We build welding cells for steel frames, tanks and pipework, and need a six-axis arc welding robot arm with a hollow wrist.
It is a middle-priced product: cost matters, but a stopped cell costs the customer more.

1. Volume: about 500 arms a year.
2. Reach 2,010 mm from the first axis to the wrist centre. Payload 6 kg at the flange, torch set included.
3. Speed: at least 160°/s on axes 1 to 3, 360°/s on axes 4 and 5, and 600°/s on axis 6.
4. Travel: at least 300°, 200° and 220° on axes 1 to 3, then ±170°, ±120° and ±190°.
5. Repeatability: ±0.1 mm at the torch tip.
6. The torch cable is 28 mm thick, carries 350 A and must run through the wrist. The arm carries our wire feeder (5.6 kg, 206 x 140 x 196 mm with its foot, four M6 threads on 120 x 56 mm), with at most 1.8 m of cable to the torch.
7. The wrist must enter an opening 220 mm wide, up to its centre.
8. Torch sets fit six M4 on a 66 mm circle, with a 4 mm pin and a 40 mm clear way. Weld current must stay out of the arm.
9. Pedestals are 400 mm square, with four M16 anchors on a 295 mm square. Cable connections may overhang at the rear.
10. Supply: 220 V single-phase, 3 kW mean, through a separate controller and one cable to the base.
11. Mass under 250 kg, for the plant hoists.
12. Surroundings: spatter, fume and grinding dust.
13. The arm holds its pose when power fails. Axes 1 to 3 need mechanical stops that save the structure in an overrun at full speed.
14. Greasing points, feeder and torch cable must be reachable with the arm on its pedestal.

## Design

## What full stretch asks of each axis

The shoulder lies 170 mm ahead of axis 1 (J1). The lower arm is 777 mm long, and the forearm 1,045 mm with a 200 mm offset. Stretched, that gives 170 + 777 + √(200² + 1,045²) = 2,011 mm. A lower arm of 775 mm would end 1 mm short of the target.

The worst case at rest is the arm straight and level. I estimate 31 kg for the lower arm, 35 for the elbow with feeder, 14 for the forearm and 3.5 for the wrist, and put the payload's centre 100 mm ahead of the flange. About J2 that is (31 x 0.39 + 35 x 0.8 + 14 x 1.4 + 3.5 x 1.85 + 6 x 2.04) x 9.81 = about 770 N m.

| Axis | Motor | Ratio | Rated torque | Needed at rest | Speed, and motor speed |
|---|---|---|---|---|---|
| J1 | 3 kW | 140 | 965 N m | none, only acceleration | 190°/s, 4,440 rpm |
| J2 | 3 kW | 121 | 982 N m | 770 N m | 180°/s, 3,630 rpm |
| J3 | 1.5 kW | 105 | 412 N m | about 200 N m | 210°/s, 3,675 rpm |
| J4 | 400 W | 65 | 58 N m | 12 N m from payload | 420°/s, 4,580 rpm |
| J5 | 200 W | 67 | 30 N m | 12 N m from payload | 420°/s, 4,670 rpm |
| J6 | 100 W | 40 | 11 N m | 3 N m, payload 50 mm off axis | 700°/s, 4,670 rpm |

The motors may turn at 5,000 rpm. J6 comes closest: its drive passes through J5, so with both at full speed its motor turns at (7,000 + 420) x 4 / 6 = 4,950 rpm.

## Where the motors go

| Question | Chosen | Weighed, and why it loses |
|---|---|---|
| J1 motor | 106 mm beside the axis, geared 22:84 to a hollow reducer | On the axis it blocks the harness, which would then wrap round the base through 340° |
| Gravity on J2 | Carried by the drive | A balancer adds mass, and 770 N m is already inside the rating |
| J3 drive | On the elbow axis | A parallel link jams when its bars fall in line, so it cannot turn through 220° |
| J5 and J6 motors | In the forearm's belly, with belts | Nested shafts from the elbow must pass J4 round the 32 mm torch conduit; its 45 mm bore leaves 6.5 mm for two tubes and their bearings |
| Wrist support | One side arm, 190 mm over all | A fork with the same arm on both sides is 2 x 130 = 260 mm wide; the opening is 220 |
| J6 reduction | Belt, bevel pair and spur pair round a 40 mm way | The J5 strain wave size has a 21 mm bore; the J4 size has 51 mm but is 142 across, on a 120 mm wrist |

## Shoulder and elbow joints

J1 to J3 have cycloidal reducers, which bear peaks of 2.5 times their rated torque. Their own main bearings carry the links, so each output joint is a pilot, a ring of screws and a dowel that only clocks it.

The lower arm hangs on twelve M10 screws on a 132 mm circle. At the 2,500 N m peak each holds 2,500 / 0.066 / 12 = 3.2 kN, which asks for 26 kN of clamp at a friction of 0.12. A bare head would press the aluminium with about 245 MPa. Washers 20 mm across bring that to 120 MPa. Tightened screws will press harder, which is still to be set against what cast A356 bears.

J4 has a large-bore strain wave reducer with a crossed roller bearing rated at 580 N m. The forearm, wrist and payload put about 130 N m on it at rest.

## A cable that turns inside the arm

The feeder sits behind the elbow on a folded 8 mm shelf, in line with J4. The torch cable runs through a fixed conduit of 32 mm outside, leaves the forearm by a cast trough, arches over and enters the wrist. From feeder to torch it is about 1.4 m. The arch is the slack that J5 uses.

The J4 guard tube has a 45 mm bore. Round the conduit that leaves 6.5 mm, enough for the four 5.5 mm leads of the wrist motors. A printed guide holds them still there.

The harness rises through the 56 mm bore of J1. Two trunk cables then loop outside J2 and J3 in corrugated guards and run inside the lower arm between them.

An 11 mm acetal disc and bushes under the torch screws are meant to keep weld current out of the flange. Two separate pins, each ending inside the disc, locate the torch mount. The disc is bored to 40 mm. Its collar sits on the flange's rim, and its 48 mm spigot centres the mount. Centred in the cable's way, it would narrow that to 34 mm.

## Stops and brakes

Every motor has a brake. On J2 it holds 12 x 121 = 1,450 N m against 770, on J3 8 x 105 = 840 against 200, and on J4 to J6 163, 87 and 14 against 12, 12 and 3.

J2 and J3 meet polyurethane buffers. I have yet to work out the energy and force these see at full speed, and must size them to it before release. On J1 a soft 24 mm steel pin meets a buffer and bends. Once strained to about 500 MPa, its plastic moment is 24³ / 6 x 500 MPa = 1,150 N m, so 40° of bend takes 800 J, my estimate for arm and motor at full speed. The pin is meant to give before the castings do, and is then renewed.

## Materials and processes at 500 a year

The links are hollow, with cable ways and bearing seats. Sand casting with cores gives that without the tooling cost of die casting. It asks for 1.1 to 2° of draft on the main walls, 3 mm of stock on milled seats and openings that support the cores. Iron stays below J2, where its weight adds no torque to J2 or J3. The links above are aluminium.

| Pieces | Material | Process |
|---|---|---|
| Base, turret | ductile iron | sand cast, milled, painted |
| Lower arm, elbow housing, forearm, wrist body, elbow and belt covers | aluminium A356 | sand cast, milled, painted |
| Wrist nose, torch mount | aluminium 6061-T6 | turned, drilled |
| J4 motor plate, cable carrier | aluminium 6061-T6 | laser cut; plate bored, carrier tapped |
| Connector box, feeder shelf, guard brackets | mild steel S235 | laser cut, bent |
| Base cover, motor lid, junction plate, wrist motor plates | mild steel S235 | laser cut |
| J1 and J4 pinions, J4 wheel, J6 pinion shaft and ring gear | 16MnCr5 | turned, hobbed, case-hardened, ground |
| Tool flange, cross shaft and sleeve, spacer, layshaft cartridge | 42CrMo4 | turned; running seats ground |
| Guard tubes | C45 | turned, seal track hardened and ground |
| J1 stop pin | S355 | turned, left soft |
| Lead guide | PA12 | powder printed |
| Torch conduit; insulating disc | phenolic laminate; acetal | turned |
| Five gaskets | foam | die cut |
| Encoder board | FR4 | etched, placed |

Bought: motors, reducers, bearings, seals, belts, pulleys, bevel gears, buffers, cable fittings, feeder, shock sensor and torch.

## Building it and getting back in

The turret is built upside down with the J1 gear and reducer, then lowered onto the base. The guard tube and cover go in from below. The J1 motor, J2 drive, lower arm and elbow follow, then the forearm with its J4 reducer, the wrist, belts, covers, feeder and torch. The connector box goes on last.

J1 to J4 have grease plugs outside; the J1 drain is piped to the outside of the base. The wrist is greased for life. Each wrist motor slides 6.5 mm to slacken its belt.

## Check against the brief

| Target | Verdict |
|---|---|
| Reach 2,010 mm | Met: 170 + 777 + 1,064 = 2,011 mm |
| Payload 6 kg | Met at rest on estimated masses; J2 is tightest, at 770 of 982 N m |
| Speeds | Met on every axis: 180°/s is the slowest of J1 to J3, then 420, 420 and 700 |
| Travel | Met axis by axis: 340°, 237°, 256°, ±190°, ±140°, ±220°. J3 narrows when J2 is far forward; cable life to be tested |
| Repeatability ±0.1 mm | To be tested. J6 play, estimated at 2.3 arcmin, gives 0.044 mm at the tip, 66 mm off axis. The J1 gear pair gives more at full stretch: 0.1 / 84 / 36.75 x 2,490 = 0.08 mm. The sum over all axes, reducers included, must be worked out first, and the J1 pair made with less play if it is too much |
| Feeder and cable | Met, about 1.4 m |
| Opening 220 mm | Met with the wrist straight, 190 mm; the cable's bow with J5 bent is to be tested |
| Torch fit, insulation | Screws, pin and 40 mm way met, through the insulating disc and the torch mount too. Centring both outside the way leaves an insulating path of 11 + 4 = 15 mm along the disc's bore, against 21 mm for a disc centred in the way. The shortest path is at the screws: their 7 mm heads lie in 9 mm bores, and below the 8 mm long bush shanks the bare 4 mm screws run in 6 mm bores, both 1 mm from the mount. The bushes need a collar round the heads and shanks that reach down to the disc, unless that gap proves enough for the welding voltage in grinding dust. Insulation to be tested |
| Pedestal | Met: 295 mm anchors, feet 346 mm over all; the connector box and its socket overhang the rear by 80 mm, as allowed |
| 220 V, 3 kW mean | To be tested on a real duty; the motors' ratings add up to 8.2 kW. One cable: met, by a single socket on the connector box |
| Under 250 kg | About 200 kg estimated; to be weighed |
| Spatter and dust | To be tested; covers have gaskets |
| Holding and stops | Holding met. Stops to be tested |
| Service | Met for the items named. Missed for the J1 tube: it comes out only from below, with the arm lifted. For that job the arm needs a stand to be bolted to, open below, so that nobody reaches under it while it hangs |
| Cost | Not costed |

Weak spots that stay open:
- A hard stop may put more on the J4 bearing than its rated 580 N m. That load must be worked out, and softer stops or a larger bearing fitted if it is too high. This needs a test before release.
- The elbow's neck sees an estimated 55 MPa at the J3 peak, also to be tested.
- Some short cast edges need deburring by hand.

I have yet to design the stand, and the model that follows doesn't have it. To be worked out are the height that lets the tube out below, a frame that bears the arm's 200 kg, and a footing that can't tip in any pose the arm may be left in. The stand holds up the release.

design.py (build123d, millimetres) builds the pieces and their assembly, and ends with product, the parts list, where each made piece names the folder of its shop programs. Its other words: bodies: what moves as one, the first standing still; joins: how the copies of a body hold; joints: a tree, each at 0 in the pose drawn; couples: gears, screws, belts and cables; cables: drawn only; order: each copy with the way it comes from, and how far; show: about six seconds of the product at work; stands: false if it is held, hung or bolted down; mounted: what a wall, door or bench holds; yearly: how many are made in a year; spec: the ratings, loads, sizes and flows of such a product; drives: what moves each axis; tools: tool points with their payload; unit: two parts of one bought reducer or screw. Part 1 of 5:

FILE: design.py
"""Six-axis arc welding robot with a hollow wrist, 2,010 mm reach. Each piece lies in the frame of the link that carries it."""

import math
from dataclasses import dataclass, replace
from functools import cache

from build123d import *


# ---------------------------------------------------------------- Axes and pose
SHOULDER_X, SHOULDER_Z = 170, 405
ARM_LENGTH, ELBOW_RISE, FOREARM_LENGTH, FLANGE_X = 777, 200, 1045, 100
LEAN, PITCH = 14, 26  # the lower arm leans back from upright; the forearm rises from level
ARM = Pos(SHOULDER_X, 0, SHOULDER_Z) * Rot(0, -LEAN, 0)
ELBOW = ARM * Pos(0, 0, ARM_LENGTH) * Rot(0, LEAN - PITCH, 0)
FOREARM = ELBOW * Pos(0, 0, ELBOW_RISE)
WRIST = FOREARM * Pos(FOREARM_LENGTH, 0, 0)

# ---------------------------------------------------------------- Shop sizes
DRAFT, STOCK = 1.5, 3  # of sand castings
SLIP, PRESS, RING_PRESS = 0.04, 0.03, 0.01  # on the diameter: play of a pilot, interference of a press fit and of a bearing's outer ring
LEAD = 0.5  # lead-in chamfer
EDGE_BREAK, CAST_ROUND = 0.5, 2  # of the edges that a hand meets: the chamfer of cut ones, and the radius of cast ones
DOWEL_PLAY, DOWEL_FLOAT = 0.06, 1  # where a dowel slides in: on its diameter, and each way along a slot
PITCHES = {3: 0.5, 4: 0.7, 5: 0.8, 6: 1, 8: 1.25, 10: 1.5, 12: 1.75}
CLEARANCE = {3: 3.4, 4: 4.5, 5: 5.5, 6: 6.6, 8: 9, 10: 11, 12: 13.5}
HEAD = {3: 5.5, 4: 7, 5: 8.5, 6: 10, 8: 13, 10: 16, 12: 18}  # ISO 4762
COUNTERBORE = {3: 6.5, 4: 8, 5: 10, 6: 11, 8: 15, 10: 18, 12: 20}
CORD, SQUEEZE, GROOVE = 2, 0.5, 2.7  # of O-rings, and the width of their grooves
GLAND = CORD - SQUEEZE  # the depth of those grooves
NIP = 0.2  # stays open between two pieces whose screws clamp a bearing's ring
WASHERS = {4: (4.3, 9, 0, 0.8), 10: (10.5, 20, 0, 2)}  # ISO 7089
GASKET, GASKET_GAP = 1.5, 1  # the covers' foam gaskets as cut, and the depth of the steps that they lie in: each cover is screwed down on metal
PLUG_THREAD, PLUG_HEAD = (8, 1, 8), (12, 4)  # DIN 908 M8 x 1, the thread of a grease nipple: size, pitch, length; its head with the sealing ring
MARK_WIDTH, MARK_DEPTH = 5, 3  # zero marks: an axis is at zero when a blade or pin of 5 mm enters both of its marks
J1_BACKLASH, J4_BACKLASH, J6_BACKLASH, BEVEL_BACKLASH = 0.025, 0.05, 0.006, 0.015  # modules, taken off each tooth; the two pairs of J6 are drawn as set
POINT = 140  # of carbide drills
GUARD_D, GUARD_WAYS = 34, [(5, 0), (-8, 0), (-4, 10)]  # corrugated conduit NW 29, and where the power trunk, the signal trunk and an earth wire lie in it
HOLDER_D, HOLDER_LENGTH, HOLDER_GRIP, HOLDER_EAR = 40, 40, (14, 26), (25, 7)  # of a guard's holder: from and to where it grips the cables; reach and radius of its ears


# ---------------------------------------------------------------- Work planes, named for the way they look
def top(z, x=0, y=0):
    return Plane((x, y, z), (1, 0, 0), (0, 0, 1))


def under(z, x=0, y=0):
    return Plane((x, y, z), (1, 0, 0), (0, 0, -1))


def right(y, x=0, z=0):
    return Plane((x, y, z), (1, 0, 0), (0, -1, 0))


def left(y, x=0, z=0):
    return Plane((x, y, z), (1, 0, 0), (0, 1, 0))


def front(x, y=0, z=0):
    return Plane((x, y, z), (0, 1, 0), (1, 0, 0))


def rear(x, y=0, z=0):
    return Plane((x, y, z), (0, 1, 0), (-1, 0, 0))


def polar(radius, angle, centre=(0, 0)):
    return centre[0] + radius * math.cos(math.radians(angle)), centre[1] + radius * math.sin(math.radians(angle))


def circle_of(count, diameter, first=0):
    return [polar(diameter / 2, first + 360 * k / count) for k in range(count)]


def corners_of(width, height):
    return [(u * width / 2, v * height / 2) for u, v in ((1, 1), (-1, 1), (-1, -1), (1, -1))]


# ---------------------------------------------------------------- Holes, seats and screwed joints
@dataclass
class Seat:
    """Flat-bottomed bores, sunk into the metal behind a face."""

    face: Plane
    d: float
    depth: float
    lead: float = LEAD
    spots: tuple = ((0, 0),)


@dataclass
class Pocket:
    """A flat-bottomed recess of any outline, sunk into the metal behind a face."""

    face: Plane
    shape: Face
    depth: float


@dataclass
class Rim:
    """Edges of a face that the chamfer mill breaks: lines and arcs in a row, with the metal on their left."""

    face: Plane
    edges: list


@dataclass
class Bolts:
    """Screws of one joint. The face is the joint; the heads, or their washers, bear at grip above it, sunk so deep into their piece."""

    face: Plane
    spots: list
    size: int
    length: float
    grip: float
    sunk: float = 0
    through: float = 0  # the depth of a tapping hole that runs on into a chamber
    washer: bool = False
    fine: float = 0  # the pitch, if it is not the coarse one

    @property
    def pitch(self):
        return self.fine or PITCHES[self.size]

    @property
    def rise(self):
        return self.grip + (WASHERS[self.size][3] if self.washer else 0)

    @property
    def counterbore(self):
        return WASHERS[self.size][1] + 1 if self.washer else COUNTERBORE[self.size]

    @property
    def thread(self):
        return self.length - self.rise + 2 * self.pitch

    @property
    def drilled(self):
        return self.through or self.thread + 2 * self.pitch

    @property
    def heads(self):
        return [self.face.location * Pos(u, v, self.rise) for u, v in self.spots]

    def at(self, place):
        return replace(self, face=Plane(place * self.face.location))

    def threads(self):
        ends = [[list(self.face.from_local_coords((u, v, w))) for w in (0, -self.thread)] for u, v in self.spots]
        return [{"male": False, "d": self.size, "pitch": self.pitch, "from": a, "to": b} for a, b in ends]


@dataclass
class Dowel:
    """The pin that clocks a joint. It is pressed into the piece behind the face, and slides into the piece above it."""

    face: Plane
    spot: tuple
    d: float
    length: float

    @property
    def tight(self):
        return Seat(self.face, self.d - (PRESS if self.d > 5 else 0.01), self.length / 2 + 1, 0.3, [self.spot])

    @property
    def loose(self):
        return Seat(Plane(self.face.origin, self.face.x_dir, -self.face.z_dir), self.d + DOWEL_PLAY, self.length / 2 + 1, 0.3, [(self.spot[0], -self.spot[1])])

    @property
    def slot(self):
        """In place of the loose hole: it points at the pilot, so that the pilot alone centres the joint and the pin only clocks it."""
        hole, middle = self.loose, Vector(self.loose.spots[0])
        ends = [middle + middle.normalized() * way * DOWEL_FLOAT for way in (-1, 1)]
        return Pocket(hole.face, outline(*[(end.X, end.Y, hole.d / 2, HUB) for end in ends]), hole.depth)

    def at(self, place):
        return replace(self, face=Plane(place * self.face.location))


def grease_ports(face, spots, through):
    size, pitch, length = PLUG_THREAD
    return Bolts(face, spots, size, length, 0, through=through, fine=pitch)


def holder_bolts(face):
    return Bolts(face, [(way * HOLDER_EAR[0], 0) for way in (-1, 1)], 4, 12, 6)


def turned(profile, on=Plane.XY):
    """A profile of (diameter, height) pairs, revolved about the normal of a plane. A third number rounds that corner."""
    with BuildPart() as body:
        with BuildSketch(Plane(on.origin, on.x_dir, -on.y_dir)) as half:
            Polygon(*[(d / 2, h) for d, h, *_ in profile], align=None)
            for d, h, radius in [corner for corner in profile if len(corner) == 3]:
                fillet(half.vertices().sort_by_distance((d / 2, h))[0], radius)
        revolve(axis=Axis(on.origin, on.z_dir))
    return body.part


def chamfered(profile, size=LEAD):
    """The same profile, which runs anticlockwise, with its square outside corners broken."""
    out = []
    for before, here, after in zip(profile[-1:] + profile, profile, profile[1:] + profile[:1]):
        p, a, b = (Vector(d / 2, h) for d, h in (here, before, after))
        if here[0] and abs((p - a).dot(b - p)) < 1e-6 and (p - a).cross(b - p).Z > 0 and min((p - a).length, (b - p).length) > 1.9 * size:
            out += [(round(2 * q.X, 3), round(q.Y, 3)) for q in (p + (a - p).normalized() * size, p + (b - p).normalized() * size)]
        else:
            out.append(here)
    return out


def ring(bore, outside, low, high, on=Plane.XY):
    return turned([(bore, low), (outside, low), (outside, high), (bore, high)], on)


def sink(face, spots, profile):
    cutter = turned(profile)
    add([face.location * Pos(u, v) * cutter for u, v in spots], mode=Mode.SUBTRACT)


def bore(*seats, above=0.5):
    for s in seats:
        mouth = [(s.d, -s.lead), (s.d + 2 * s.lead, 0), (s.d + 2 * s.lead, above)] if s.lead else [(s.d, above)]
        sink(s.face, s.spots, [(0, -s.depth), (s.d, -s.depth), *mouth, (0, above)])


def tap(*joints):
    for b in joints:
        core = b.size - b.pitch
        point = core / 2 / math.tan(math.radians(POINT / 2))
        sink(b.face, b.spots, [(0, -b.drilled - point), (core, -b.drilled), (core, -b.thread), (b.size, -b.thread), (b.size, 0.5), (0, 0.5)])


def drill(*joints):
    for b in joints:
        hole, wide, mouth = CLEARANCE[b.size], b.counterbore, b.grip + b.sunk + 0.5
        upper = [(hole, b.grip), (wide, b.grip), (wide, mouth)] if b.sunk else [(hole, mouth)]
        sink(b.face, b.spots, [(0, -0.5), (hole, -0.5), *upper, (0, mouth)])


def radial_groove(seat, middle):
    add(ring(seat - 2 * GLAND, seat + 1, middle - GROOVE / 2, middle + GROOVE / 2), mode=Mode.SUBTRACT)


def face_groove(face, o_ring_bore):
    add(ring(o_ring_bore + CORD - GROOVE, o_ring_bore + CORD + GROOVE, -GLAND, 0, face), mode=Mode.SUBTRACT)


def face_off(face):
    split(bisect_by=face, keep=Keep.BOTTOM)


def skim(face, shape, height=2 * STOCK):
    add(prism(face, shape, height), mode=Mode.SUBTRACT)


def recess(*pockets):
    for p in pockets:
        skim(p.face.offset(-p.depth), p.shape, p.depth + 0.5)


def break_edges(*rims):
    vee = outline((EDGE_BREAK, -2 * EDGE_BREAK, 0), (3.5 * EDGE_BREAK, EDGE_BREAK / 2, 0), (-1.5 * EDGE_BREAK, EDGE_BREAK / 2, 0))
    cuts = []
    for r in rims:
        for edge in r.edges:
            across = Plane(edge @ 0, (edge % 0).cross(Vector(0, 0, 1)), -(edge % 0)) * vee
            if edge.geom_type == GeomType.LINE:
                cut = Solid.extrude(across, edge @ 1 - edge @ 0)
            else:
                cut = Solid.revolve(across, math.degrees(edge.length / edge.radius), Axis(edge.arc_center, (edge @ 0 - edge.arc_center).cross(edge % 0)))
            cuts.append(r.face.location * cut)
    add(cuts, mode=Mode.SUBTRACT)


# ---------------------------------------------------------------- Outlines and drafted bodies
HUB = "hub"


def outline(*nodes):
    """A face, anticlockwise round corners (u, v, radius of the corner) and round circles (u, v, radius, HUB)."""
    reach, runs, edges = [n[2] if HUB in n else 0 for n in nodes], [], []
    for k, node in enumerate(nodes):
        a, b, ra, rb = Vector(node[:2]), Vector(nodes[k + 1 - len(nodes)][:2]), reach[k], reach[k + 1 - len(nodes)]
        out = Vector(polar(1, math.degrees(math.atan2((b - a).Y, (b - a).X) - math.acos((ra - rb) / (b - a).length))))
        runs.append((a + out * ra, b + out * rb))
    for k, (start, end) in enumerate(runs):
        if reach[k]:
            edges.append(Edge.make_tangent_arc(runs[k - 1][1], runs[k - 1][1] - runs[k - 1][0], start))
        edges.append(Edge.make_line(start, end))
    face = Face(Wire(edges))
    for node in nodes:
        if HUB not in node and node[2]:
            face = face.fillet_2d(node[2], [face.vertices().sort_by_distance(node[:2])[0]])
    return face if face.normal_at().Z > 0 else -face


def panel(u0, u1, v0, v1, radius=0):
    return outline((u0, v0, radius), (u1, v0, radius), (u1, v1, radius), (u0, v1, radius))


def disc(radius, u=0, v=0):
    return Face(Wire.make_circle(radius, top(0, u, v)))


def inset(shape, by):
    return Face(shape.outer_wire().offset_2d(-by))


def pierced(shape, holes):
    with BuildSketch() as blank:
        add(shape)
        add(holes, mode=Mode.SUBTRACT)
    return blank.sketch.face()


def margin(shape, inward, outward=0):
    """A band along the edge of an outline."""
    return pierced(inset(shape, -outward) if outward else shape, inset(shape, inward))


def rim(face, shape, hollow=False):
    """All round a face of this outline, or round the mouth of a hollow."""
    edges = list(shape.outer_wire().order_edges())
    points = [edge @ (k / 3) for edge in edges for k in range(3)]
    clockwise = sum(a.cross(b).Z for a, b in zip(points, points[1:] + points[:1])) < 0
    return Rim(face, edges if clockwise == hollow else [edge.reversed() for edge in edges[::-1]])


def open_rim(face, shape, root):
    """All round but for the edge nearest to the root, where the metal runs on."""
    edges = rim(face, shape).edges
    k = min(range(len(edges)), key=lambda k: edges[k].distance_to(root))
    return Rim(face, edges[k + 1:] + edges[:k])


def mouths(*seats):
    return [rim(s.face, disc(s.d / 2, *spot), hollow=True) for s in seats for spot in s.spots]


def thread_mouths(*joints):
    return mouths(*[Seat(b.face, b.size, b.thread, 0, b.spots) for b in joints])


def counterbore_mouths(*joints):
    return mouths(*[Seat(b.face.offset(b.grip + b.sunk), b.counterbore, b.sunk, 0, b.spots) for b in joints])


def taper(height, draft=DRAFT):
    """How far a cast wall leans in over this height."""
    return height * math.tan(math.radians(draft))


def zero_mark(face, angle, inner, outer, depth=MARK_DEPTH):
    return Pocket(face, outline(*[(*polar(radius, angle), MARK_WIDTH / 2, HUB) for radius in (inner, outer)]), depth)


def holder_outline(more=0):
    (reach, radius), middle = HOLDER_EAR, HOLDER_D / 2 + 0.5
    return outline(*[(u, 0, r + more, HUB) for u, r in ((0, middle), (reach, radius), (0, middle), (-reach, radius))])


def prism(plane, shape, length):
    return Solid.extrude(plane * shape, plane.z_dir * length)


def drafted(plane, shape, above, below=0, rounds=(0, 0), draft=DRAFT):
    """A shape on the parting plane, drawn to both sides with draft, its two far edges rounded."""
    with BuildPart() as body:
        for way, height, radius in zip((1, -1), (above, below), rounds):
            if height:
                extrude(plane * (shape if way > 0 else -shape), amount=height, taper=draft)
            if radius:
                fillet(body.faces().sort_by(Axis(plane.origin, plane.z_dir * way))[-1].edges(), radius)
    return body.part


def blend(casting, shape, radius):
    """Adds a shape to a casting, and fillets the seam where they meet."""
    add(shape)
    fillet(casting.edges(Select.NEW), radius)


def section(x, near, far, low, high, fullness):
    """A smooth section across x, widest at z = 0. Fullness, above and below: 2 is an ellipse, 5 nearly square."""
    edges, turns = [], [math.pi * k / 16 for k in range(17)]
    for height, n in zip((high, low), fullness):
        scales = [(abs(math.cos(t)) ** n + math.sin(t) ** n) ** (-1 / n) for t in turns]
        flanks = [(s * math.cos(t) * (1 - 0.04 * s * math.sin(t)), s * math.sin(t)) for t, s in zip(turns, scales)]
        points = [Vector(x, (near + far) / 2 + (far - near) / 2 * u, height * v) for u, v in flanks]
        edges.append(Edge.make_spline(points, parameters=list(range(17))))
    return Wire(edges)


def lofted(rows, wall=0):
    return Solid.make_loft([section(x, near + wall, far - wall, low + wall, max(high - wall, 2), n) for x, near, far, low, high, n in rows])


def gear_outline(module, teeth, backlash, turn=0):
    """Involute teeth of 20 degrees, the first one centred at the angle turn."""
    pitch = module * teeth / 2
    base, root, tip = pitch * math.cos(math.radians(20)), pitch - 1.25 * module, pitch + module
    radii = [max(base, root), (max(base, root) + tip) / 2, tip]
    edges = []
    for k in range(teeth):
        middle, following = turn + 360 * k / teeth, turn + 360 * (k + 1) / teeth
        up, down = ([polar(r, middle + way * half_tooth(module, teeth, backlash, r)) for r in radii] for way in (-1, 1))
        foot = half_tooth(module, teeth, backlash, radii[0])
        edges += [Edge.make_three_point_arc(*up), Edge.make_line(up[2], down[2]), Edge.make_three_point_arc(*down[::-1])]
        edges.append(Edge.make_line(polar(root, middle + foot), polar(root, following - foot)))
        if base > root:
            edges += [Edge.make_line(polar(root, middle - foot), up[0]), Edge.make_line(down[0], polar(root, middle + foot))]
    face = Face(Wire(edges))
    return face if face.normal_at().Z > 0 else -face


def half_tooth(module, teeth, backlash, radius):
    """Half the angle that a tooth takes up at this radius."""
    involute = lambda a: math.tan(a) - a
    pressure = math.acos(min(1, module * teeth / 2 * math.cos(math.radians(20)) / radius))
    return math.degrees((math.pi / 2 - backlash) / teeth + involute(math.radians(20)) - involute(pressure))


def cut_teeth(module, teeth, backlash, low, high):
    """The teeth are drawn and hobbed at their finished size; a gear shop grinds their flanks after hardening"""
    add(ring(0, module * (teeth + 4), low, high) - prism(top(low), gear_outline(module, teeth, backlash), high - low), mode=Mode.SUBTRACT)


# ---------------------------------------------------------------- Catalogue units
@dataclass
class Servo:
    """An AC servo motor with brake and absolute encoder. Its flange face is z = 0, and its shaft points up."""

    square: float
    flange: float
    frame: float
    length: float
    pilot: float
    pilot_height: float
    circle: float
    screw: int
    screw_length: float
    shaft: float
    shaft_length: float
    key: float  # DIN 6885
    key_proud: float
    end_screw: int
    rotor: float
    seal: tuple = ()  # outside and width of its oil seal DIN 3760, if its shaft runs in a grease room

    @property
    def bolts(self):
        return Bolts(under(0), circle_of(4, self.circle, 45), self.screw, self.screw_length, self.flange)

    def gland(self, face):
        """The recess of the O-ring that lies round its pilot, under its flange."""
        return Seat(face, min(self.pilot + 2 * GROOVE, self.square), GLAND, 0)

    @property
    def sockets(self):
        """Where the power and the encoder cable leave their plugs, and which way."""
        if self.square > 80:
            return [((self.square / 2 + 15, -42, 40 - self.frame), (0, -1, 0)), ((self.square * 0.4 + 11, -32, 20 - self.length), (0, -1, 0))]
        return [((8, side * self.square / 5, -self.length - 4.5), (1, 0, 0)) for side in (1, -1)]


@dataclass
class Cycloidal:
    """A two-stage cycloidal reducer with its main bearings. Its output face is z = 0."""

    output: float
    case: float
    flange: float
    flange_from: float
    flange_to: float
    length: float
    bore: float
    o_ring: float  # in the output face, inside its screws
    case_bolts: Bolts
    output_bolts: Bolts

    @property
    def dowel(self):
        """On the circle of the output screws, midway between the first two."""
        middle = Vector(self.output_bolts.spots[0]) + Vector(self.output_bolts.spots[1])
        spot = middle.normalized() * Vector(self.output_bolts.spots[0]).length
        return Dowel(top(0), (spot.X, spot.Y), 8, 20)


SERVO_130 = Servo(130, 12, 118, 180, 110, 6, 145, 8, 25, 22, 55, 6, 2.5, 8, 74, (35, 7))  # 3 kW
SERVO_100 = Servo(100, 10, 116, 174, 95, 5, 115, 8, 20, 19, 45, 6, 2.5, 6, 54, (32, 7))  # 1.5 kW
SERVO_80 = Servo(80, 10, 76, 118, 70, 3, 90, 5, 16, 14, 30, 5, 2, 5, 40, (28, 7))  # 400 W
SERVO_60 = Servo(60, 7, 74, 114, 50, 3, 70, 5, 12, 14, 30, 5, 2, 5, 30)  # 200 W
SERVO_40 = Servo(40, 5, 68, 102, 30, 2.5, 46, 4, 10, 8, 25, 3, 1.2, 3, 20)  # 100 W
J1_UNIT = Cycloidal(176, 199, 250, 36, 58, 70, 71, 116, Bolts(top(-58), circle_of(12, 226, 12), 10, 40, 22), Bolts(top(0), circle_of(9, 140), 12, 35, 15))
J2_UNIT = Cycloidal(165, 190, 221, 20, 40, 72, 44, 100, Bolts(top(-40), circle_of(16, 206, 11.25), 8, 35, 20), Bolts(top(0), circle_of(12, 132, 15), 10, 40, 21, 13, washer=True))
J3_UNIT = Cycloidal(118, 134, 159, 18, 34, 62, 38, 60, Bolts(top(-34), circle_of(12, 147, 15), 6, 30, 16), Bolts(top(0), circle_of(8, 90, 22.5), 10, 55, 37, 13, washer=True))
J1_RATIO, J2_RATIO, J3_RATIO, WAVE_RATIO = 36.75, 121, 105, 50  # of the reducers alone

# ---------------------------------------------------------------- Base
BASE_RADIUS, BASE_TOP, BASE_WALL, BASE_DRAFT = 169, 234, 10, 1.1
PLATE_SIZE, PLATE_UNDER, PLATE_TOP = 342, 5, 16
FOOT_SIZE, FOOT_CORNER, FOOT_PITCH, FOOT_TOP, ANCHOR_PITCH = 72, 22, 274, 23, 295
DECK_UNDER, DECK_TOP, DECK_PAD = 163, 184, 166
NECK_X, NECK_HALF, NECK_TOP = -174, 83, 180
STOP_HALF, STOP_Z, STOP_HEIGHT, STOP_PAD, STOP_PAD_TOP = 16, 199, 36, 30, 230  # the J1 buffer; the half width and the top of its pad
NECK_WINDOW = (-46, 46, 42, 148)
J1_Z, TURRET_Z = 180, 238
J1_PLACE = under(J1_Z).location
J1_OUTPUT_BOLTS, J1_CASE_BOLTS = J1_UNIT.output_bolts.at(J1_PLACE), J1_UNIT.case_bolts.at(J1_PLACE)
J1_DOWEL = J1_UNIT.dowel.at(J1_PLACE)
J1_SLOT = J1_DOWEL.slot
DECK_FACE = J1_Z - J1_OUTPUT_BOLTS.grip
J1_TUBE, J1_TUBE_BORE, J1_TUBE_TOP = 65, 56, 323
ANCHOR_FACES = Seat(top(FOOT_TOP), 35, 2, 0, corners_of(ANCHOR_PITCH, ANCHOR_PITCH))  # for washers ISO 7089, anywhere in the play of their holes
ANCHOR_HOLES = replace(ANCHOR_FACES, d=17.5, depth=FOOT_TOP + 1)  # for M16 anchors
EYEBOLT_FACES = replace(ANCHOR_FACES, d=32, spots=corners_of(236, 314))
EYEBOLTS = Bolts(under(0), EYEBOLT_FACES.spots, 12, FOOT_TOP, 0, through=FOOT_TOP + 7)  # the folded robot is lifted by four eyebolts DIN 580 M12
BASE_DOWELS = Seat(under(0), 12, FOOT_TOP + 1, LEAD, [(160, 118), (160, -118)])  # 12 H7
CARRIER_SEAT = Seat(top(DECK_TOP), J1_UNIT.output, DECK_TOP - J1_Z, 1)
DECK_SPOT = Seat(under(DECK_UNDER), DECK_PAD, DECK_FACE - DECK_UNDER, 0)
TUBE_SEAT = Seat(top(J1_Z), J1_TUBE, J1_Z - DECK_FACE + 1)
TUBE_GLAND = Seat(under(DECK_FACE), J1_TUBE + 2 * GROOVE, GLAND, 0)
J1_TUBE_BOLTS = Bolts(under(DECK_FACE), circle_of(4, 80, 45), 5, 12, 5)
DRAIN_X, DRAIN_Y, DRAIN_Z, DRAIN_TUBE, UNION_THREAD = -9, 52, 151, (6, 8), (14, 1.5, 10)  # the old grease of J1 is piped from under the reducer out through the drum's far side
J1_DRAIN = grease_ports(under(DECK_FACE), [(DRAIN_X, -DRAIN_Y)], J1_Z - DECK_FACE + 1)
UNION_FACE = Seat(left(BASE_RADIUS - 2, DRAIN_X, DRAIN_Z), 24, 4, 0)
UNION_PORT = Bolts(UNION_FACE.face.offset(-UNION_FACE.depth), [(0, 0)], UNION_THREAD[0], UNION_THREAD[2], 0, through=20, fine=UNION_THREAD[1])
STOP_SLOT = Pocket(rear(NECK_X, 0, STOP_Z), panel(-STOP_HALF - 0.05, STOP_HALF + 0.05, STOP_Z - STOP_PAD_TOP - 8, STOP_HEIGHT / 2 + 0.5, 4), 6)  # its flanks take the blow
J1_STOP_BOLTS = Bolts(STOP_SLOT.face.offset(-STOP_SLOT.depth), [(0, 9), (0, -9)], 10, 45, 32, through=23)
BASE_COVER_D, BASE_COVER_THICK = 335, 2
BASE_COVER_SEAT = Seat(under(0), BASE_COVER_D + 1, 11, 0)
BASE_COVER_BOLTS = Bolts(under(BASE_COVER_SEAT.depth), circle_of(8, 302, 22.5), 4, 10, BASE_COVER_THICK)  # in cast lugs
BASE_STEP = (BASE_COVER_SEAT.d - 20, BASE_COVER_SEAT.d)  # the gasket lies between these diameters
BASE_MARK = zero_mark(top(BASE_TOP), 90, 150, 170)
NECK_FACE = panel(-NECK_HALF - 26, NECK_HALF + 26, -BASE_TOP - 26, 26, 26)
NECK_SIDE = [(half - taper(z - PLATE_UNDER, BASE_DRAFT), -z, radius) for half, z, radius in ((NECK_HALF, PLATE_UNDER, 0), (NECK_HALF, NECK_TOP, 2), (STOP_PAD + 4, NECK_TOP, 4), (STOP_PAD + 4, STOP_PAD_TOP, 0))]
NECK_RIM = rim(rear(NECK_X), outline(*NECK_SIDE[::-1], *[(-u, v, radius) for u, v, radius in NECK_SIDE]))
DRUM_RIM = rim(top(BASE_TOP), disc(BASE_RADIUS - taper(BASE_TOP - PLATE_UNDER, BASE_DRAFT)))
STOP_SLOT_RIMS = [rim(STOP_SLOT.face, STOP_SLOT.shape, hollow=True), Rim(J1_STOP_BOLTS.face, [Edge.make_line(*[(side * (STOP_HALF - 3), STOP_Z - STOP_PAD_TOP) for side in (-1, 1)])])]
EYEBOLT_FREE, FOOT_BREAKOUT = 150, 48  # degrees: the mouth of an eyebolt's face lies clear of the drum so far to each side, and its floor runs out along so much of the foot's corner
PLATE_FREE = 105  # half of the plate's edge between two feet
PLATE_RIMS = [Rim(under(PLATE_UNDER), [Edge.make_line((PLATE_SIZE / 2, -PLATE_FREE), (PLATE_SIZE / 2, PLATE_FREE)).rotate(Axis.Z, angle)]) for angle in (-90, 0, 90)]
BOX_DEPTH, BOX_HALF, BOX_LOW, BOX_HIGH, BOX_FLANGE, BOX_SHEET, BOX_SEAM = 79, 60, 22, 176, 80, 2, 0.2
BOX_BOLTS = Bolts(rear(NECK_X, 0, (BOX_LOW + BOX_HIGH) / 2), corners_of(146, 112), 5, 10, BOX_SHEET)
BOX_STEP = Pocket(BOX_BOLTS.face, panel(-BOX_HALF - 7, BOX_HALF + 7, (BOX_LOW - BOX_HIGH) / 2 - 2, (BOX_HIGH - BOX_LOW) / 2 + 2, 7), GASKET_GAP)
EARTH_LUG, EARTH_WASHER = 1, (5.3, 10, 0, 0.6)
EARTH_BOLTS = Bolts(rear(NECK_X + BOX_STEP.depth, 0, 33), [(0, 0)], 5, 10, EARTH_LUG + EARTH_WASHER[3])
BOX_FRONT = NECK_X
BOX_BACK = BOX_FRONT - BOX_DEPTH
SOCKET_AT, SOCKET_HOLE = (30, 99), (35, 85)  # heavy-duty connector, size 16B
SOCKET_BOLTS = Bolts(rear(BOX_BACK, *SOCKET_AT), corners_of(32, 103), 4, 10, 5)
CLINCH_NUT = (5.4, 7.9, 2)  # shank, body, height
BOARD_SIZE, BOARD_THICK, BOARD_CORNER, BOARD_HOLES, STANDOFF = (56, 88), 1.6, 2, corners_of(48, 80), (4.2, 8)
BOARD_PLANE = front(BOX_BACK + STANDOFF[1], -24, 76)
BOARD_BOLTS = Bolts(BOARD_PLANE, BOARD_HOLES, 3, 8, BOARD_THICK)
BOARD_PLUGS = {"battery": (0, 37), "axis 1": (-12, 20), "axis 2": (12, 20), "lower drives": (0, 3), "upper arm": (0, -12), "upper backup": (22, -12), "upper drives": (0, -29)}
BATTERY_BOLTS = Bolts(front(BOX_BACK + STANDOFF[1], -24, 145), [(0, 19.5), (0, -19.5)], 3, 8, 3)
CLAMP_HEIGHT, CLAMP_GRIP, TRUNK_SIDE = 24, 13, 14  # of a twin cable clamp, and how far each cable lies from its screw
TRUNKS, MOTOR_CABLES = (16, 10), (13, 7)  # power and signal cable: of the upper axes together, and of J1 or J2
CARRIER_SPACER, CARRIER_THICK, CARRIER_X = (4.3, 10, 0, 25), 8, (-224, -110)  # the harness is clamped to the box, and comes out with it
CARRIER_Z = BOX_LOW + BOX_SHEET + CARRIER_SPACER[3]
CARRIER_BOLTS = Bolts(under(CARRIER_Z), [(-214, 0), (-190, 0)], 4, 35, CARRIER_Z - BOX_LOW)
STACK_BOLTS = Bolts(top(CARRIER_Z + CARRIER_THICK, -122), [(0, 0)], 5, 70, 2 * CLAMP_HEIGHT + CLAMP_GRIP)

# ---------------------------------------------------------------- Turret
DISC_RADIUS, DISC_TOP, HOUSING_RADIUS, HOUSING_TOP, PAD_Z = 157, 258, 124, 315, 351
J1_MODULE, J1_PINION_TEETH, J1_WHEEL_TEETH, J1_GEAR_Z, J1_GEAR_WIDTH = 2, 22, 84, 276, 18
J1_MOTOR_ANGLE, J1_MOTOR_Z = 123, 345
J1_MOTOR_AT = polar(J1_MODULE * (J1_PINION_TEETH + J1_WHEEL_TEETH) / 2, J1_MOTOR_ANGLE)
J1_MOTOR_PLACE = under(J1_MOTOR_Z, *J1_MOTOR_AT).location * Rot(0, 0, -J1_MOTOR_ANGLE - 90)
MOTOR_BLOCK_RADIUS = 85
MOTOR_BLOCK = outline((-147, 0, 6), (-84, -52, 50), (0, 0, 52, HUB), (*J1_MOTOR_AT, MOTOR_BLOCK_RADIUS, HUB))
CHAMBER_TOP = 298
SHOULDER_RADIUS, SHOULDER_FACE, SHOULDER_BACK = 122, -40, 66
BARREL_RIB = (70, 8)  # beside the breather: angle, radius
OUTPUT_Y, J2_PAD_Y, J3_PAD_Y, PAD_WALL = -50, 50, 40, 12
J2_PLACE = right(OUTPUT_Y, SHOULDER_X, SHOULDER_Z).location
J2_MOTOR_PLACE = right(J2_PAD_Y, SHOULDER_X, SHOULDER_Z).location * Rot(0, 0, 180)
J2_CASE_BOLTS = J2_UNIT.case_bolts.at(J2_PLACE)
J1_MOTOR_BOLTS, J2_MOTOR_BOLTS = SERVO_130.bolts.at(J1_MOTOR_PLACE), SERVO_130.bolts.at(J2_MOTOR_PLACE)
J1_CASE_SEAT = Seat(under(TURRET_Z), J1_UNIT.case, 14, 1)
CENTRE_BEARING = (75, 95, 10)  # 6815
CENTRE_SEAT = Seat(under(CHAMBER_TOP), CENTRE_BEARING[1] + SLIP, CENTRE_BEARING[2])  # G7: the bearing comes pressed onto the centre gear, and slides in with a removable retaining compound
CENTRE_RELIEF = Seat(under(CHAMBER_TOP + CENTRE_BEARING[2]), 88, 2, 0)
J1_SEAL = (J1_TUBE, 80, 8)
J1_SEAL_SEAT = Seat(under(CHAMBER_TOP + CENTRE_BEARING[2] + CENTRE_RELIEF.depth), J1_SEAL[1], J1_SEAL[2], 1)
HARNESS_BORE = Seat(J1_SEAL_SEAT.face.offset(-J1_SEAL[2]), 75, 34, 0)  # for the split seal that grips the cables
HARNESS_SEAL_Z, HARNESS_CIRCLE = (J1_TUBE_TOP + 2, J1_MOTOR_Z), 36
J1_MOTOR_FACE = Seat(top(PAD_Z, *J1_MOTOR_AT), 176, PAD_Z - J1_MOTOR_Z, 0)
J1_MOTOR_GLAND = SERVO_130.gland(top(J1_MOTOR_Z, *J1_MOTOR_AT))
J1_MOTOR_SEAT = Seat(J1_MOTOR_GLAND.face.offset(-GLAND), SERVO_130.pilot, 7, 0.3)
J2_FLANGE_ROOM = Seat(right(SHOULDER_FACE, SHOULDER_X, SHOULDER_Z), J2_UNIT.flange + 3, OUTPUT_Y + J2_UNIT.flange_to - SHOULDER_FACE, 0)
J2_CASE_SEAT = Seat(J2_CASE_BOLTS.face, J2_UNIT.case, J2_UNIT.length - J2_UNIT.flange_to + 2, 1)
J2_MOTOR_ROOM = Seat(left(SHOULDER_BACK, SHOULDER_X, SHOULDER_Z), 184, SHOULDER_BACK - J2_PAD_Y, 0)
J2_MOTOR_GLAND = SERVO_130.gland(J2_MOTOR_BOLTS.face)
J2_MOTOR_SEAT = Seat(J2_MOTOR_GLAND.face.offset(-GLAND), SERVO_130.pilot, PAD_WALL, 0.3)
BUFFER_D, BUFFER_Y, BUFFER_BOSS = 44, -24, 26  # the buffers of J2 and J3 meet about 1.5 degrees past the ends of the ranges
J2_BUFFER_REACH, J2_BUFFER_ANGLE, J2_LUG_ANGLE, J2_BACK_STOP = 148, 114, -56, 79  # leaning back, the buffer lands on top of the J1 motor's block
ROOF_RELIEF_Y, ROOF_RELIEF = -62, [(-40, 316, 0), (110, 301, 0), (110, 330, 0), (-40, 330, 0)]  # under the lower arm as it lies back
HARNESS_MOUTH = Seat(top(PAD_Z), HARNESS_BORE.d, 2, 1.5)
J1_PLUG_FACES = Seat(top(PAD_Z), 20, 4, 1, [(-76, -16)])  # fresh grease goes in here
J1_PLUGS = grease_ports(top(PAD_Z - J1_PLUG_FACES.depth), J1_PLUG_FACES.spots, PAD_Z - CHAMBER_TOP)
TAIL_TOP, TAIL_SIDE = 320, -50
TURRET_HOLDER = holder_bolts(right(TAIL_SIDE, -163, 298))  # the trunks go down a notch in the tail, and out under the lower arm as it lies back
TAIL_NOTCH, TAIL_FACE = panel(-15, 15, -15, 40, 8), panel(-45, 35, -23, 35, 8)
TAIL = outline((-196, 266, 6), (-166, 250, 0), (-110, 250, 0), (-110, TAIL_TOP, 0), (-196, TAIL_TOP, 6))
TAIL_RIM = open_rim(right(TAIL_SIDE), (inset(TAIL, taper(-TAIL_SIDE)) & outline((-200, 278, 0), (-126, 323, 0), (-200, 323, 0))).face(), (-160, 300, 0))
SIDE_PAD = Pocket(right(-HOUSING_RADIUS - 6, 0, 285), panel(-40, 40, -19, 19, 9), 3)
SIDE_PAD_BOLTS = Bolts(SIDE_PAD.face.offset(-SIDE_PAD.depth), [(-20, 0), (20, 0)], 8, 14, 0)  # for a clamp of the dress pack
SIDE_PAD_FOOT = panel(-34, 34, 272, 298, 8)  # its outline on the parting
SIDE_PAD_RIM = rim(right(SIDE_PAD_BOLTS.face.origin.Y), inset(SIDE_PAD_FOOT, taper(-SIDE_PAD_BOLTS.face.origin.Y)))
SHOULDER_RIMS = mouths(J2_FLANGE_ROOM, J2_MOTOR_ROOM)
DISC_RIM = rim(under(TURRET_Z), disc(DISC_RADIUS))
J1_MOTOR_RIM = Rim(top(J1_MOTOR_Z), [max(rim(top(J1_MOTOR_Z), MOTOR_BLOCK).edges, key=lambda edge: edge.length)])
# The J1 stop pin takes an overrun by bending, and is then renewed: about 1,150 N m at its root through 40 degrees absorb the 800 J of arm and motor at full speed
STOP_PIN, STOP_PIN_X, STOP_PIN_Z, STOP_PIN_GROOVE = 24, 192, (195, 286), (20, 272, 280)  # groove: diameter, from, to
STOP_PIN_FACE = Seat(under(TURRET_Z + 2, STOP_PIN_X), 32, 4, 0)
STOP_PIN_SEAT = Seat(STOP_PIN_FACE.face.offset(-STOP_PIN_FACE.depth), STOP_PIN, STOP_PIN_Z[1] - STOP_PIN_FACE.face.origin.Z - STOP_PIN_FACE.depth + 0.5, 1)
STOP_PIN_SCREW = Bolts(right(-37, STOP_PIN_X, sum(STOP_PIN_GROOVE[1:]) / 2), [(0, 0)], 6, 27, 0, through=33)
J2_MARK_ANGLE = 85
TURRET_MARKS = [zero_mark(under(TURRET_Z), -90, 145, 162), zero_mark(J2_FLANGE_ROOM.face, J2_MARK_ANGLE, 108, 126)]
BREATHER_FACE = Seat(top(SHOULDER_Z + SHOULDER_RADIUS + 1, SHOULDER_X, 31), 26, 3, 0)
BREATHER_PORT = Bolts(BREATHER_FACE.face.offset(-3), [(0, 0)], 10, 10, 0, through=32)
J2_PLUGS = grease_ports(J2_MOTOR_BOLTS.face, [(0, 77)], 19)  # fresh grease goes in here

# ---------------------------------------------------------------- Lower arm
ARM_PARTING, ARM_INNER, ARM_OUTER, ARM_BOSS, ARM_WALL, ARM_DRAFT = -82, -66, -166, -45, 10, 2
ARM_OUTLINE = [(0, 0, 102, HUB), (56, 124, 160), (-5, 465, 700), (33, ARM_LENGTH - 115, 160), (0, ARM_LENGTH, 90, HUB), (-124, 560, 700), (-128, 290, 1000)]
ARM_STEP, ARM_RAMP = -104, (ARM_LENGTH - 120, ARM_LENGTH + 5)  # the upper end falls to a flat boss
LOW_SCOOP, LOW_FLOOR = [(0, 0, 82, HUB), (-26, 126, 44, HUB)], OUTPUT_Y - J2_UNIT.output_bolts.grip - J2_UNIT.output_bolts.sunk
HIGH_SCOOP, HIGH_FLOOR = [(0, ARM_LENGTH, 68, HUB), (-38, ARM_LENGTH - 95, 42, HUB)], OUTPUT_Y - J3_UNIT.output_bolts.grip - J3_UNIT.output_bolts.sunk
ARM_ROOM = (184, 624)
ARM_BOSSES = [(-54, 523, 10), (-52, 282, 5)]  # for clamps of a dress pack: x, z, height
BOSS_FACES = [Seat(right(ARM_OUTER - height - 2, x, z), 36, 2, 0) for x, z, height in ARM_BOSSES]
BOSS_BOLTS = [Bolts(right(ARM_OUTER - height, x, z), [(-8, 0), (8, 0)], 6, 10, 0, through=height + ARM_WALL + 5) for x, z, height in ARM_BOSSES]
BOSS_RADIUS, BOSS_DRAFT = 17, 8
BOSS_RIMS = [rim(bolts.face, disc(BOSS_RADIUS - taper(height + 2, BOSS_DRAFT))) for bolts, (_, _, height) in zip(BOSS_BOLTS, ARM_BOSSES)]
ARM_PORTS = [(-56, 316), (-50, 486)]  # the core of the beam stands on them
TRUNK_PORT, TRUNK_PORT_RISE = 38, 22  # the trunks run inside the beam, from the end of one scoop to the end of the other
BRACKET_SHEET, BRACKET_BEND, BRACKET_TILT, BRACKET_RISE, BRACKET_FOOT, BRACKET_HALF = 4, 4, 45, 38, 59, 20  # one in each scoop carries a guard's holder
BRACKET_HEAD = Plane((0, 0, BRACKET_RISE), (0, 1, 0), Vector(0, 0, 1).rotate(Axis.Y, BRACKET_TILT))
BRACKET_BOLTS = Bolts(top(0), [(BRACKET_FOOT - 9, v) for v in (-12, 12)], 5, 12, BRACKET_SHEET)
SCOOP_AXES = [Plane((end[0], floor, end[1]), (joint[0] - end[0], 0, joint[1] - end[1]), (0, -1, 0)) for (joint, end), floor in ((LOW_SCOOP, LOW_FLOOR), (HIGH_SCOOP, HIGH_FLOOR))]
BRACKET_PLACES = [axis.location * Pos(-15, 0) for axis in SCOOP_AXES]
ARM_BRACKET_BOLTS = [BRACKET_BOLTS.at(place) for place in BRACKET_PLACES]
ARM_HOLDERS = [holder_bolts(Plane(place * BRACKET_HEAD.location * Rot(0, 0, turn))) for place, turn in zip(BRACKET_PLACES, (180, 0))]
J2_OUTPUT, J3_OUTPUT = right(OUTPUT_Y).location, right(OUTPUT_Y, 0, ARM_LENGTH).location
J2_OUTPUT_BOLTS, J3_OUTPUT_BOLTS = J2_UNIT.output_bolts.at(J2_OUTPUT), J3_UNIT.output_bolts.at(J3_OUTPUT)
ARM_DOWELS = [J2_UNIT.dowel.at(J2_OUTPUT), J3_UNIT.dowel.at(J3_OUTPUT)]
ARM_SLOTS = [pin.slot for pin in ARM_DOWELS]
ARM_SEATS = [Seat(left(ARM_BOSS, 0, z), unit.output, ARM_BOSS - OUTPUT_Y, 1) for z, unit in ((0, J2_UNIT), (ARM_LENGTH, J3_UNIT))]
PORT_SEATS = Seat(left(ARM_INNER), 60, ARM_WALL + 1, 0, [(x, -z) for x, z in ARM_PORTS])
J3_BUFFER_REACH, J3_BUFFER_ANGLE, J3_MARK_ANGLE = 122, -120, -90
BUFFER_SPOTS = [polar(J2_BUFFER_REACH, J2_BUFFER_ANGLE), polar(J3_BUFFER_REACH, J3_BUFFER_ANGLE, (0, ARM_LENGTH))]
BUFFER_SEATS = Seat(left(ARM_BOSS), 32, 8, LEAD, [(x, -z) for x, z in BUFFER_SPOTS])  # the spigot of the buffer's core takes the blow
BUFFER_BOLTS = Bolts(left(ARM_BOSS - BUFFER_SEATS.depth), BUFFER_SEATS.spots, 12, 35, 17, 12)
BUFFER_RIMS = [rim(BUFFER_SEATS.face, disc(BUFFER_BOSS + 1 - taper(ARM_BOSS - ARM_INNER + 3, 3), *spot)) for spot in BUFFER_SEATS.spots]
ARM_EARTH_FACE = Seat(left(ARM_INNER), 46, 2, EDGE_BREAK, [(-78, -542)])
ARM_EARTH_BOLTS = replace(EARTH_BOLTS, face=left(ARM_INNER - ARM_EARTH_FACE.depth), spots=ARM_EARTH_FACE.spots, through=ARM_WALL + 3)
OUTLET_FACES = [Seat(right(floor, 0, z), 18, 1, 0) for floor, z in ((LOW_FLOOR, 0), (HIGH_FLOOR, ARM_LENGTH))]  # old grease leaves J2 and J3 on their axes
ARM_PLUGS = [grease_ports(seat.face.offset(-seat.depth), [(0, 0)], OUTPUT_Y - seat.face.origin.Y) for seat in OUTLET_FACES]
ARM_MARKS = [Seat(left(ARM_INNER), MARK_WIDTH, ARM_INNER - floor + 1, 0, [(x, -z)]) for floor, (x, z) in ((LOW_FLOOR, polar(117, J2_MARK_ANGLE)), (HIGH_FLOOR, polar(88, J3_MARK_ANGLE, (0, ARM_LENGTH))))]

# ---------------------------------------------------------------- Elbow
ELBOW_RADIUS, ELBOW_FACE, ELBOW_BACK = 96, -40, 84
ELBOW_NECK, NECK_SIDES = [(0, 0, 90, HUB), (286, 128, 8), (286, 190, 0), (208.2, 190, 0), (208.2, 115, 14), (140, 104, 60), (92, 80, 60)], (28, 60)
ELBOW_RIB, RIB_SIDES = [(54, -79, 0), (291, 126, 8), (291, 190, 0), (280, 190, 0), (280, 166, 0), (38, -60, 0)], (38, 63)
ELBOW_POCKET = [(104, 6, 8), (182, 76, 12), (140, 84, 20), (84, 58, 8)]
J4_BACK, J4_WALL, J4_SEAT_X, J4_FRONT, ROOT_X, J4_RADIUS = 208, 240, 252, 294, 297, 79
J4_MODULE, J4_PINION_TEETH, J4_WHEEL_TEETH, J4_GEAR_X, J4_GEAR_WIDTH = 1.25, 52, 68, 216, 14
J4_MOTOR_Y = J4_MODULE * (J4_PINION_TEETH + J4_WHEEL_TEETH) / 2
J4_CASE = [(0, 0, 76, HUB), (J4_MOTOR_Y, 0, 54, HUB)]
J4_CHAMBER = [(0, 0, 54, HUB), (J4_MOTOR_Y, 0, 38, HUB)]
J4_BODY, J4_FLANGE, J4_PILOT, J4_SHAFT, J4_TUBE, J4_TUBE_BORE = 108, 142, 100, 64, 50, 45  # large-bore strain wave reducer, size 32, with the bearing of 142
J3_PLACE, J3_MOTOR_PLACE = right(OUTPUT_Y).location, right(J3_PAD_Y).location * Rot(0, 0, 90)
J3_CASE_BOLTS, J3_MOTOR_BOLTS = J3_UNIT.case_bolts.at(J3_PLACE), SERVO_100.bolts.at(J3_MOTOR_PLACE)
J3_FLANGE_ROOM = Seat(right(ELBOW_FACE), J3_UNIT.flange + 3, OUTPUT_Y + J3_UNIT.flange_to - ELBOW_FACE, 0)
J3_CASE_SEAT = Seat(J3_CASE_BOLTS.face, J3_UNIT.case, J3_UNIT.length - J3_UNIT.flange_to + 2, 1)
J3_MOTOR_ROOM = Seat(left(J3_PAD_Y + STOCK), 142, STOCK, 0)
J3_MOTOR_GLAND = SERVO_100.gland(J3_MOTOR_BOLTS.face)
J3_MOTOR_SEAT = Seat(J3_MOTOR_GLAND.face.offset(-GLAND), SERVO_100.pilot, PAD_WALL, 0.3)
J4_FLANGE_ROOM = Seat(front(J4_FRONT, 0, ELBOW_RISE), J4_FLANGE + 3, J4_FRONT - J4_SEAT_X - 6, 0)
J4_BODY_SEAT = Seat(front(J4_SEAT_X + 6, 0, ELBOW_RISE), J4_BODY, 6, 1)
J4_SHAFT_WAY = Seat(front(J4_SEAT_X, 0, ELBOW_RISE), J4_SHAFT + 4, J4_SEAT_X - J4_WALL + STOCK + 1, 0)
J4_SCREW_FACE = Seat(rear(J4_WALL - STOCK, 0, ELBOW_RISE), 104, STOCK, 0)
J4_CASE_BOLTS = Bolts(rear(J4_SEAT_X, 0, ELBOW_RISE), circle_of(8, 90, 22.5), 6, 20, J4_SEAT_X - J4_WALL)
J4_PLATE = 12
J4_PLATE_SPOTS = [polar(68, a) for a in (75, 150, 210, 285)] + [polar(47, a, (J4_MOTOR_Y, 0)) for a in (85, 0, -85)]
J4_PLATE_BOLTS = Bolts(rear(J4_BACK, 0, ELBOW_RISE), J4_PLATE_SPOTS, 5, 16, 6, 6)
J4_DOWELS = Seat(J4_PLATE_BOLTS.face, 6 - PRESS, 8, 0.3, [polar(68, 110), polar(68, 240)])
J4_MOTOR_PLACE = front(J4_BACK - J4_PLATE, J4_MOTOR_Y, ELBOW_RISE).location * Rot(0, 0, 180)
J4_MOTOR_BOLTS = SERVO_80.bolts.at(J4_MOTOR_PLACE)  # the pinion passes through the pilot's bore
J4_BACK_FACE = outline(*[(u, v, r + 3, HUB) for u, v, r, _ in J4_CASE])
J4_SEAL = (J4_TUBE, 62, 7)
J3_PLUGS = grease_ports(J3_MOTOR_BOLTS.face, [(0, 57)], 17)  # fresh grease goes in here
J3_LUGS = [(-27.5, 20), (53, -16)]  # angle of the flank, width
REAR_FREE = 46  # so far below the J4 axis the rear face's edge runs out into the neck
ELBOW_RIMS = [*mouths(J3_FLANGE_ROOM), rim(J4_FLANGE_ROOM.face, disc(J4_RADIUS)), open_rim(J4_PLATE_BOLTS.face, (outline(*J4_CASE) & panel(-100, 150, -100, REAR_FREE)).face(), (0, REAR_FREE, 0))]
ELBOW_MARKS = [zero_mark(J3_FLANGE_ROOM.face, J3_MARK_ANGLE, 77, 100), zero_mark(J4_FLANGE_ROOM.face, 0, 69, 82)]
ELBOW_MARK_RIMS = [rim(mark.face, mark.shape, hollow=True) for mark in ELBOW_MARKS]

JUNCTION_Y, JUNCTION_PLATE, JUNCTION_TOP = -80, 5, -125
JUNCTION_BOLTS = Bolts(right(JUNCTION_Y), [(222, 184), (222, 216), (244, 200)], 5, 12, JUNCTION_PLATE)
SHELF_Z, SHELF_THICK = 100, 8
SHELF_BOLTS = Bolts(top(SHELF_Z, -16, 46), corners_of(44, 44), 8, 20, SHELF_THICK)
SHELF_PAD = panel(-80, 32, -40, 120, 20)
SHELF_PAD_X, SHELF_PAD_Y = (-52, 20), (-10, 0, ELBOW_BACK - 3)  # as cast: its ends on the parting; its near side, the parting and its far side
SHELF_PAD_RIM = rim(top(SHELF_Z), outline(*[(x - side * taper(abs(y)), y, 0) for x, side in zip(SHELF_PAD_X, (-1, 1)) for y in SHELF_PAD_Y[::side]]))
JUNCTION_RIM = [(160, 88, 12), (230, 128, 20), (276, 178, 20), (276, 246, 20), (238, 288, 20), (172, 288, 30), (130, 258, 20), (125, 194, 10), (111, 135, 12)]  # its rear corner is drawn in, so that the J3 buffer meets first
JUNCTION_CROWN = [(152, 104, 12), (196, 152, 20), (232, 190, 20), (236, 240, 20), (216, 272, 20), (178, 274, 30), (146, 252, 20), (140, 192, 10), (124, 140, 12)]
HOOD_CAP, HOOD_CAP_HEIGHT = [(190, 162, 14), (222, 193, 14), (226, 238, 14), (210, 263, 14), (180, 264, 14), (155, 246, 14), (150, 190, 14)], 3
HOOD_FACE = right(JUNCTION_Y - JUNCTION_PLATE)
HOOD_BOLTS = Bolts(HOOD_FACE, [(261, 240), (260, 185), (221, 139), (154, 259), (204, 275), (161, 105)], 4, 12, 7, 2)
HOOD_STEP = 8.5  # the width of the gasket's step; the bosses of the screws stand inside it
JUNCTION_HOLE = (160, 223, 22)  # x, z and radius, for the seal of the leads
BLOCK_FACE, BLOCK_SIZE, BLOCK_BACK = right(JUNCTION_Y - JUNCTION_PLATE, 166, 154), (36, 54), 42  # the plug block passes through the plate; the trunks are plugged in behind it
PLUG_BLOCK_BOLTS = Bolts(BLOCK_FACE, [(-24, 0), (24, 0)], 4, 10, 5)
ELBOW_HOLDER = holder_bolts(right(JUNCTION_Y - JUNCTION_PLATE, BLOCK_FACE.origin.X, 64))  # on an ear of the junction plate
HOOD_EARTH_BOLTS = replace(EARTH_BOLTS, face=HOOD_FACE, spots=[(206, 246)], length=8)
COVER_WALL, HOOD_MIDDLE = 4, Vector(190, 205)

# ---------------------------------------------------------------- Forearm
TUBE_ROWS = [  # x, near side, far side, bottom, top, fullness above and below
    (ROOT_X - 7, -78, 78, -86, 77, (2.1, 2.1)), (350, -74, 73, -84, 68, (2.4, 2.3)), (410, -70, 69, -82, 62, (2.6, 2.5)),
    (470, -69, 66, -81, 60, (2.7, 2.7)), (530, -70, 63, -84, 60, (2.6, 3)), (590, -75, 60, -92, 60, (2.3, 3.5)),
    (650, -82, 58, -103, 55, (2.1, 4.2)), (710, -86, 57, -107, 40, (2, 5)), (770, -87, 52, -102, 18, (2, 5)),
    (830, -87, 26, -86, 11, (2, 3.6)), (890, -87, -28, -69, 9, (2, 2.6)), (915, -87, -50, -62, 8, (2, 2.3)), (940, -87, -72, -54, 8, (2, 2))]
TUBE_WALL, ROOT_FLANGE, ROOT_BORE = 7, 18, 78
SIDE_INNER, SIDE_FACE, SIDE_OUTER, BELLY_FACE = -68, -92, -130, 62
SIDE_OUTLINE = [(656, -97, 12), (756, -97, 200), (854, -73, 300), (FOREARM_LENGTH, 0, 55, HUB), (930, 17, 220), (656, 17, 12)]
SIDE_STEP = 5.5  # the width of the gasket's step round the side face
BAY_X, BAY_TOP = (668, 882), -6  # the room of the wrist motors
BAY_VAULT = (650, 780, -68, -20, 8)  # beside the trough the room rises to the tube's wall, so that no heavy place is left in the casting
LID_SIZE, BAY_WINDOW, LID_STEP = (116, 88), (86, 56), 6
SLOT_X, SLOT_WALL, HOSE_FLOOR, TROUGH_FLOOR, TROUGH_RAMP = 604, 6, 4, -24, (645, 700)  # the torch cable leaves by a trough, whose walls close the motors' bay
HOSE_SLOT = [(SLOT_X, -30, 6), (768, 0, 26, HUB), (724, 18, 26, HUB), (SLOT_X, 30, 6)]
TROUGH_ROUND = 3  # the torch cable slides on the trough's rim
# The conduit stands still with the guard tube of J4, and the torch cable turns inside it. It is glued into the lead guide, which fills the tube and has a groove for each of the wrist's leads; its tip runs in a bush
CONDUIT, CONDUIT_X, CONDUIT_BUSH = (30, 32), (ROOT_X - 11, SLOT_X + 8), (32, 38, 25)  # the bush is ISO 2795
BUSH_BOSS, BUSH_X = 50, SLOT_X - 3 - CONDUIT_BUSH[2]
BUSH_SEAT = Seat(rear(BUSH_X), CONDUIT_BUSH[1] - PRESS, CONDUIT_BUSH[2], 0)  # the bush's own chamfer leads it in
BUSH_FACE, BUSH_WAY = Seat(BUSH_SEAT.face.offset(STOCK), 46, STOCK, 0), Seat(BUSH_SEAT.face.offset(-BUSH_SEAT.depth), CONDUIT_BUSH[0] + 3, 4, 0)
J4_OUTPUT_BOLTS = Bolts(rear(ROOT_X), circle_of(12, 132, 15), 5, 40, 28)
ROOT_SEAT = Seat(rear(ROOT_X), J4_PILOT, 5, 1)
J4_DOWEL = Dowel(ROOT_SEAT.face, polar(Vector(J4_OUTPUT_BOLTS.spots[0]).length, 90), 5, 12)
J5_FLANGE, J5_OUTPUT, J5_SHAFT, J5_BORE, J5_SEAT_Y, J5_OUTPUT_Y = 90, 70, 32, 21, -78, -60  # strain wave reducer, size 20
J5_FLANGE_SEAT = Seat(right(SIDE_FACE, FOREARM_LENGTH), J5_FLANGE, J5_SEAT_Y - SIDE_FACE, 1)
J5_OUTPUT_WAY = Seat(right(J5_SEAT_Y, FOREARM_LENGTH), J5_OUTPUT + 3, SIDE_INNER - J5_SEAT_Y + 1, 0)
J5_CASE_BOLTS = Bolts(J5_OUTPUT_WAY.face, circle_of(8, 82, 22.5), 3, 14, 9)
J5_MOTOR_AT, J6_MOTOR_AT, MOTOR_PLATE = (714.5, -52), (783, -44), 5  # placed for belts of 795 and 669 mm
J5_MOTOR_PLACE, J6_MOTOR_PLACE = right(SIDE_FACE, *J5_MOTOR_AT).location, right(SIDE_FACE, *J6_MOTOR_AT).location * Rot(0, 0, 180)
J5_MOTOR_BOLTS, J6_MOTOR_BOLTS = SERVO_60.bolts.at(J5_MOTOR_PLACE), SERVO_40.bolts.at(J6_MOTOR_PLACE)
WINDOW_DEPTH, BELT_TIGHTEN, BELT_SLACKEN = 40, 2, 6.5  # how far a motor slides from its place: back, and toward the wrist to free its belt
MOTOR_WINDOWS = [panel(x - s / 2 - BELT_TIGHTEN - 1, x + s / 2 + BELT_SLACKEN + 2.5, z - s / 2 - 1.5, z + s / 2 + 1.5, 7) for (x, z), s in ((J5_MOTOR_AT, SERVO_60.square), (J6_MOTOR_AT, SERVO_40.square))]
J5_PLATE_BOLTS = Bolts(right(SIDE_FACE, *J5_MOTOR_AT), [(-20, 44), (20, 44), (-38, 0)], 4, 12, MOTOR_PLATE, washer=True)
J6_PLATE_BOLTS = Bolts(right(SIDE_FACE, *J6_MOTOR_AT), [(-12, 36), (12, 36), (38, 8)], 4, 12, MOTOR_PLATE, washer=True)
COVER_SPOTS = [(666, -87), (666, 7), (764, -85), (776, 8), (868, -62), (886, 8), (984, -51)]
COVER_BOLTS = Bolts(right(SIDE_FACE), COVER_SPOTS, 4, 35, 28, SIDE_FACE - SIDE_OUTER - 28)
COVER_PARTING, LID_THICK = SIDE_FACE + STOCK, 3
LID_PLANE = left(BELLY_FACE, 712, -50)
LID_BOLTS = Bolts(LID_PLANE, corners_of(100, 72), 4, 10, LID_THICK)
LEAD_CLAMP_BOLTS = Bolts(LID_PLANE, [(-26, 0)], 4, 12, LID_THICK)  # holds the leads of the wrist motors
TUBE_PAD = right(-81, 598, 11)  # two blind holes for a clip of the dress pack
TUBE_PAD_BOLTS = Bolts(TUBE_PAD, [(-11, 0), (11, 0)], 5, 5, 0)
FOREARM_MARKS = [zero_mark(ROOT_SEAT.face, 0, 74, 82), zero_mark(left(SIDE_INNER, FOREARM_LENGTH), -90, 42, 58, MARK_DEPTH + 1)]

# ---------------------------------------------------------------- Wrist
WRIST_RADIUS, WRIST_BACK, WRIST_FRONT, NOSE_FRONT, HOSE_WAY = 60, 18, 65, 87, 40
HUB_RADIUS, HUB_FACE, HUB_BACK = 42, -63, -20.5
J6_MODULE, J6_PINION_TEETH, J6_WHEEL_TEETH, J6_GEAR_X, J6_GEAR_WIDTH = 0.8, 17, 85, 47, 10
LAY_Y = -J6_MODULE * (J6_PINION_TEETH + J6_WHEEL_TEETH) / 2
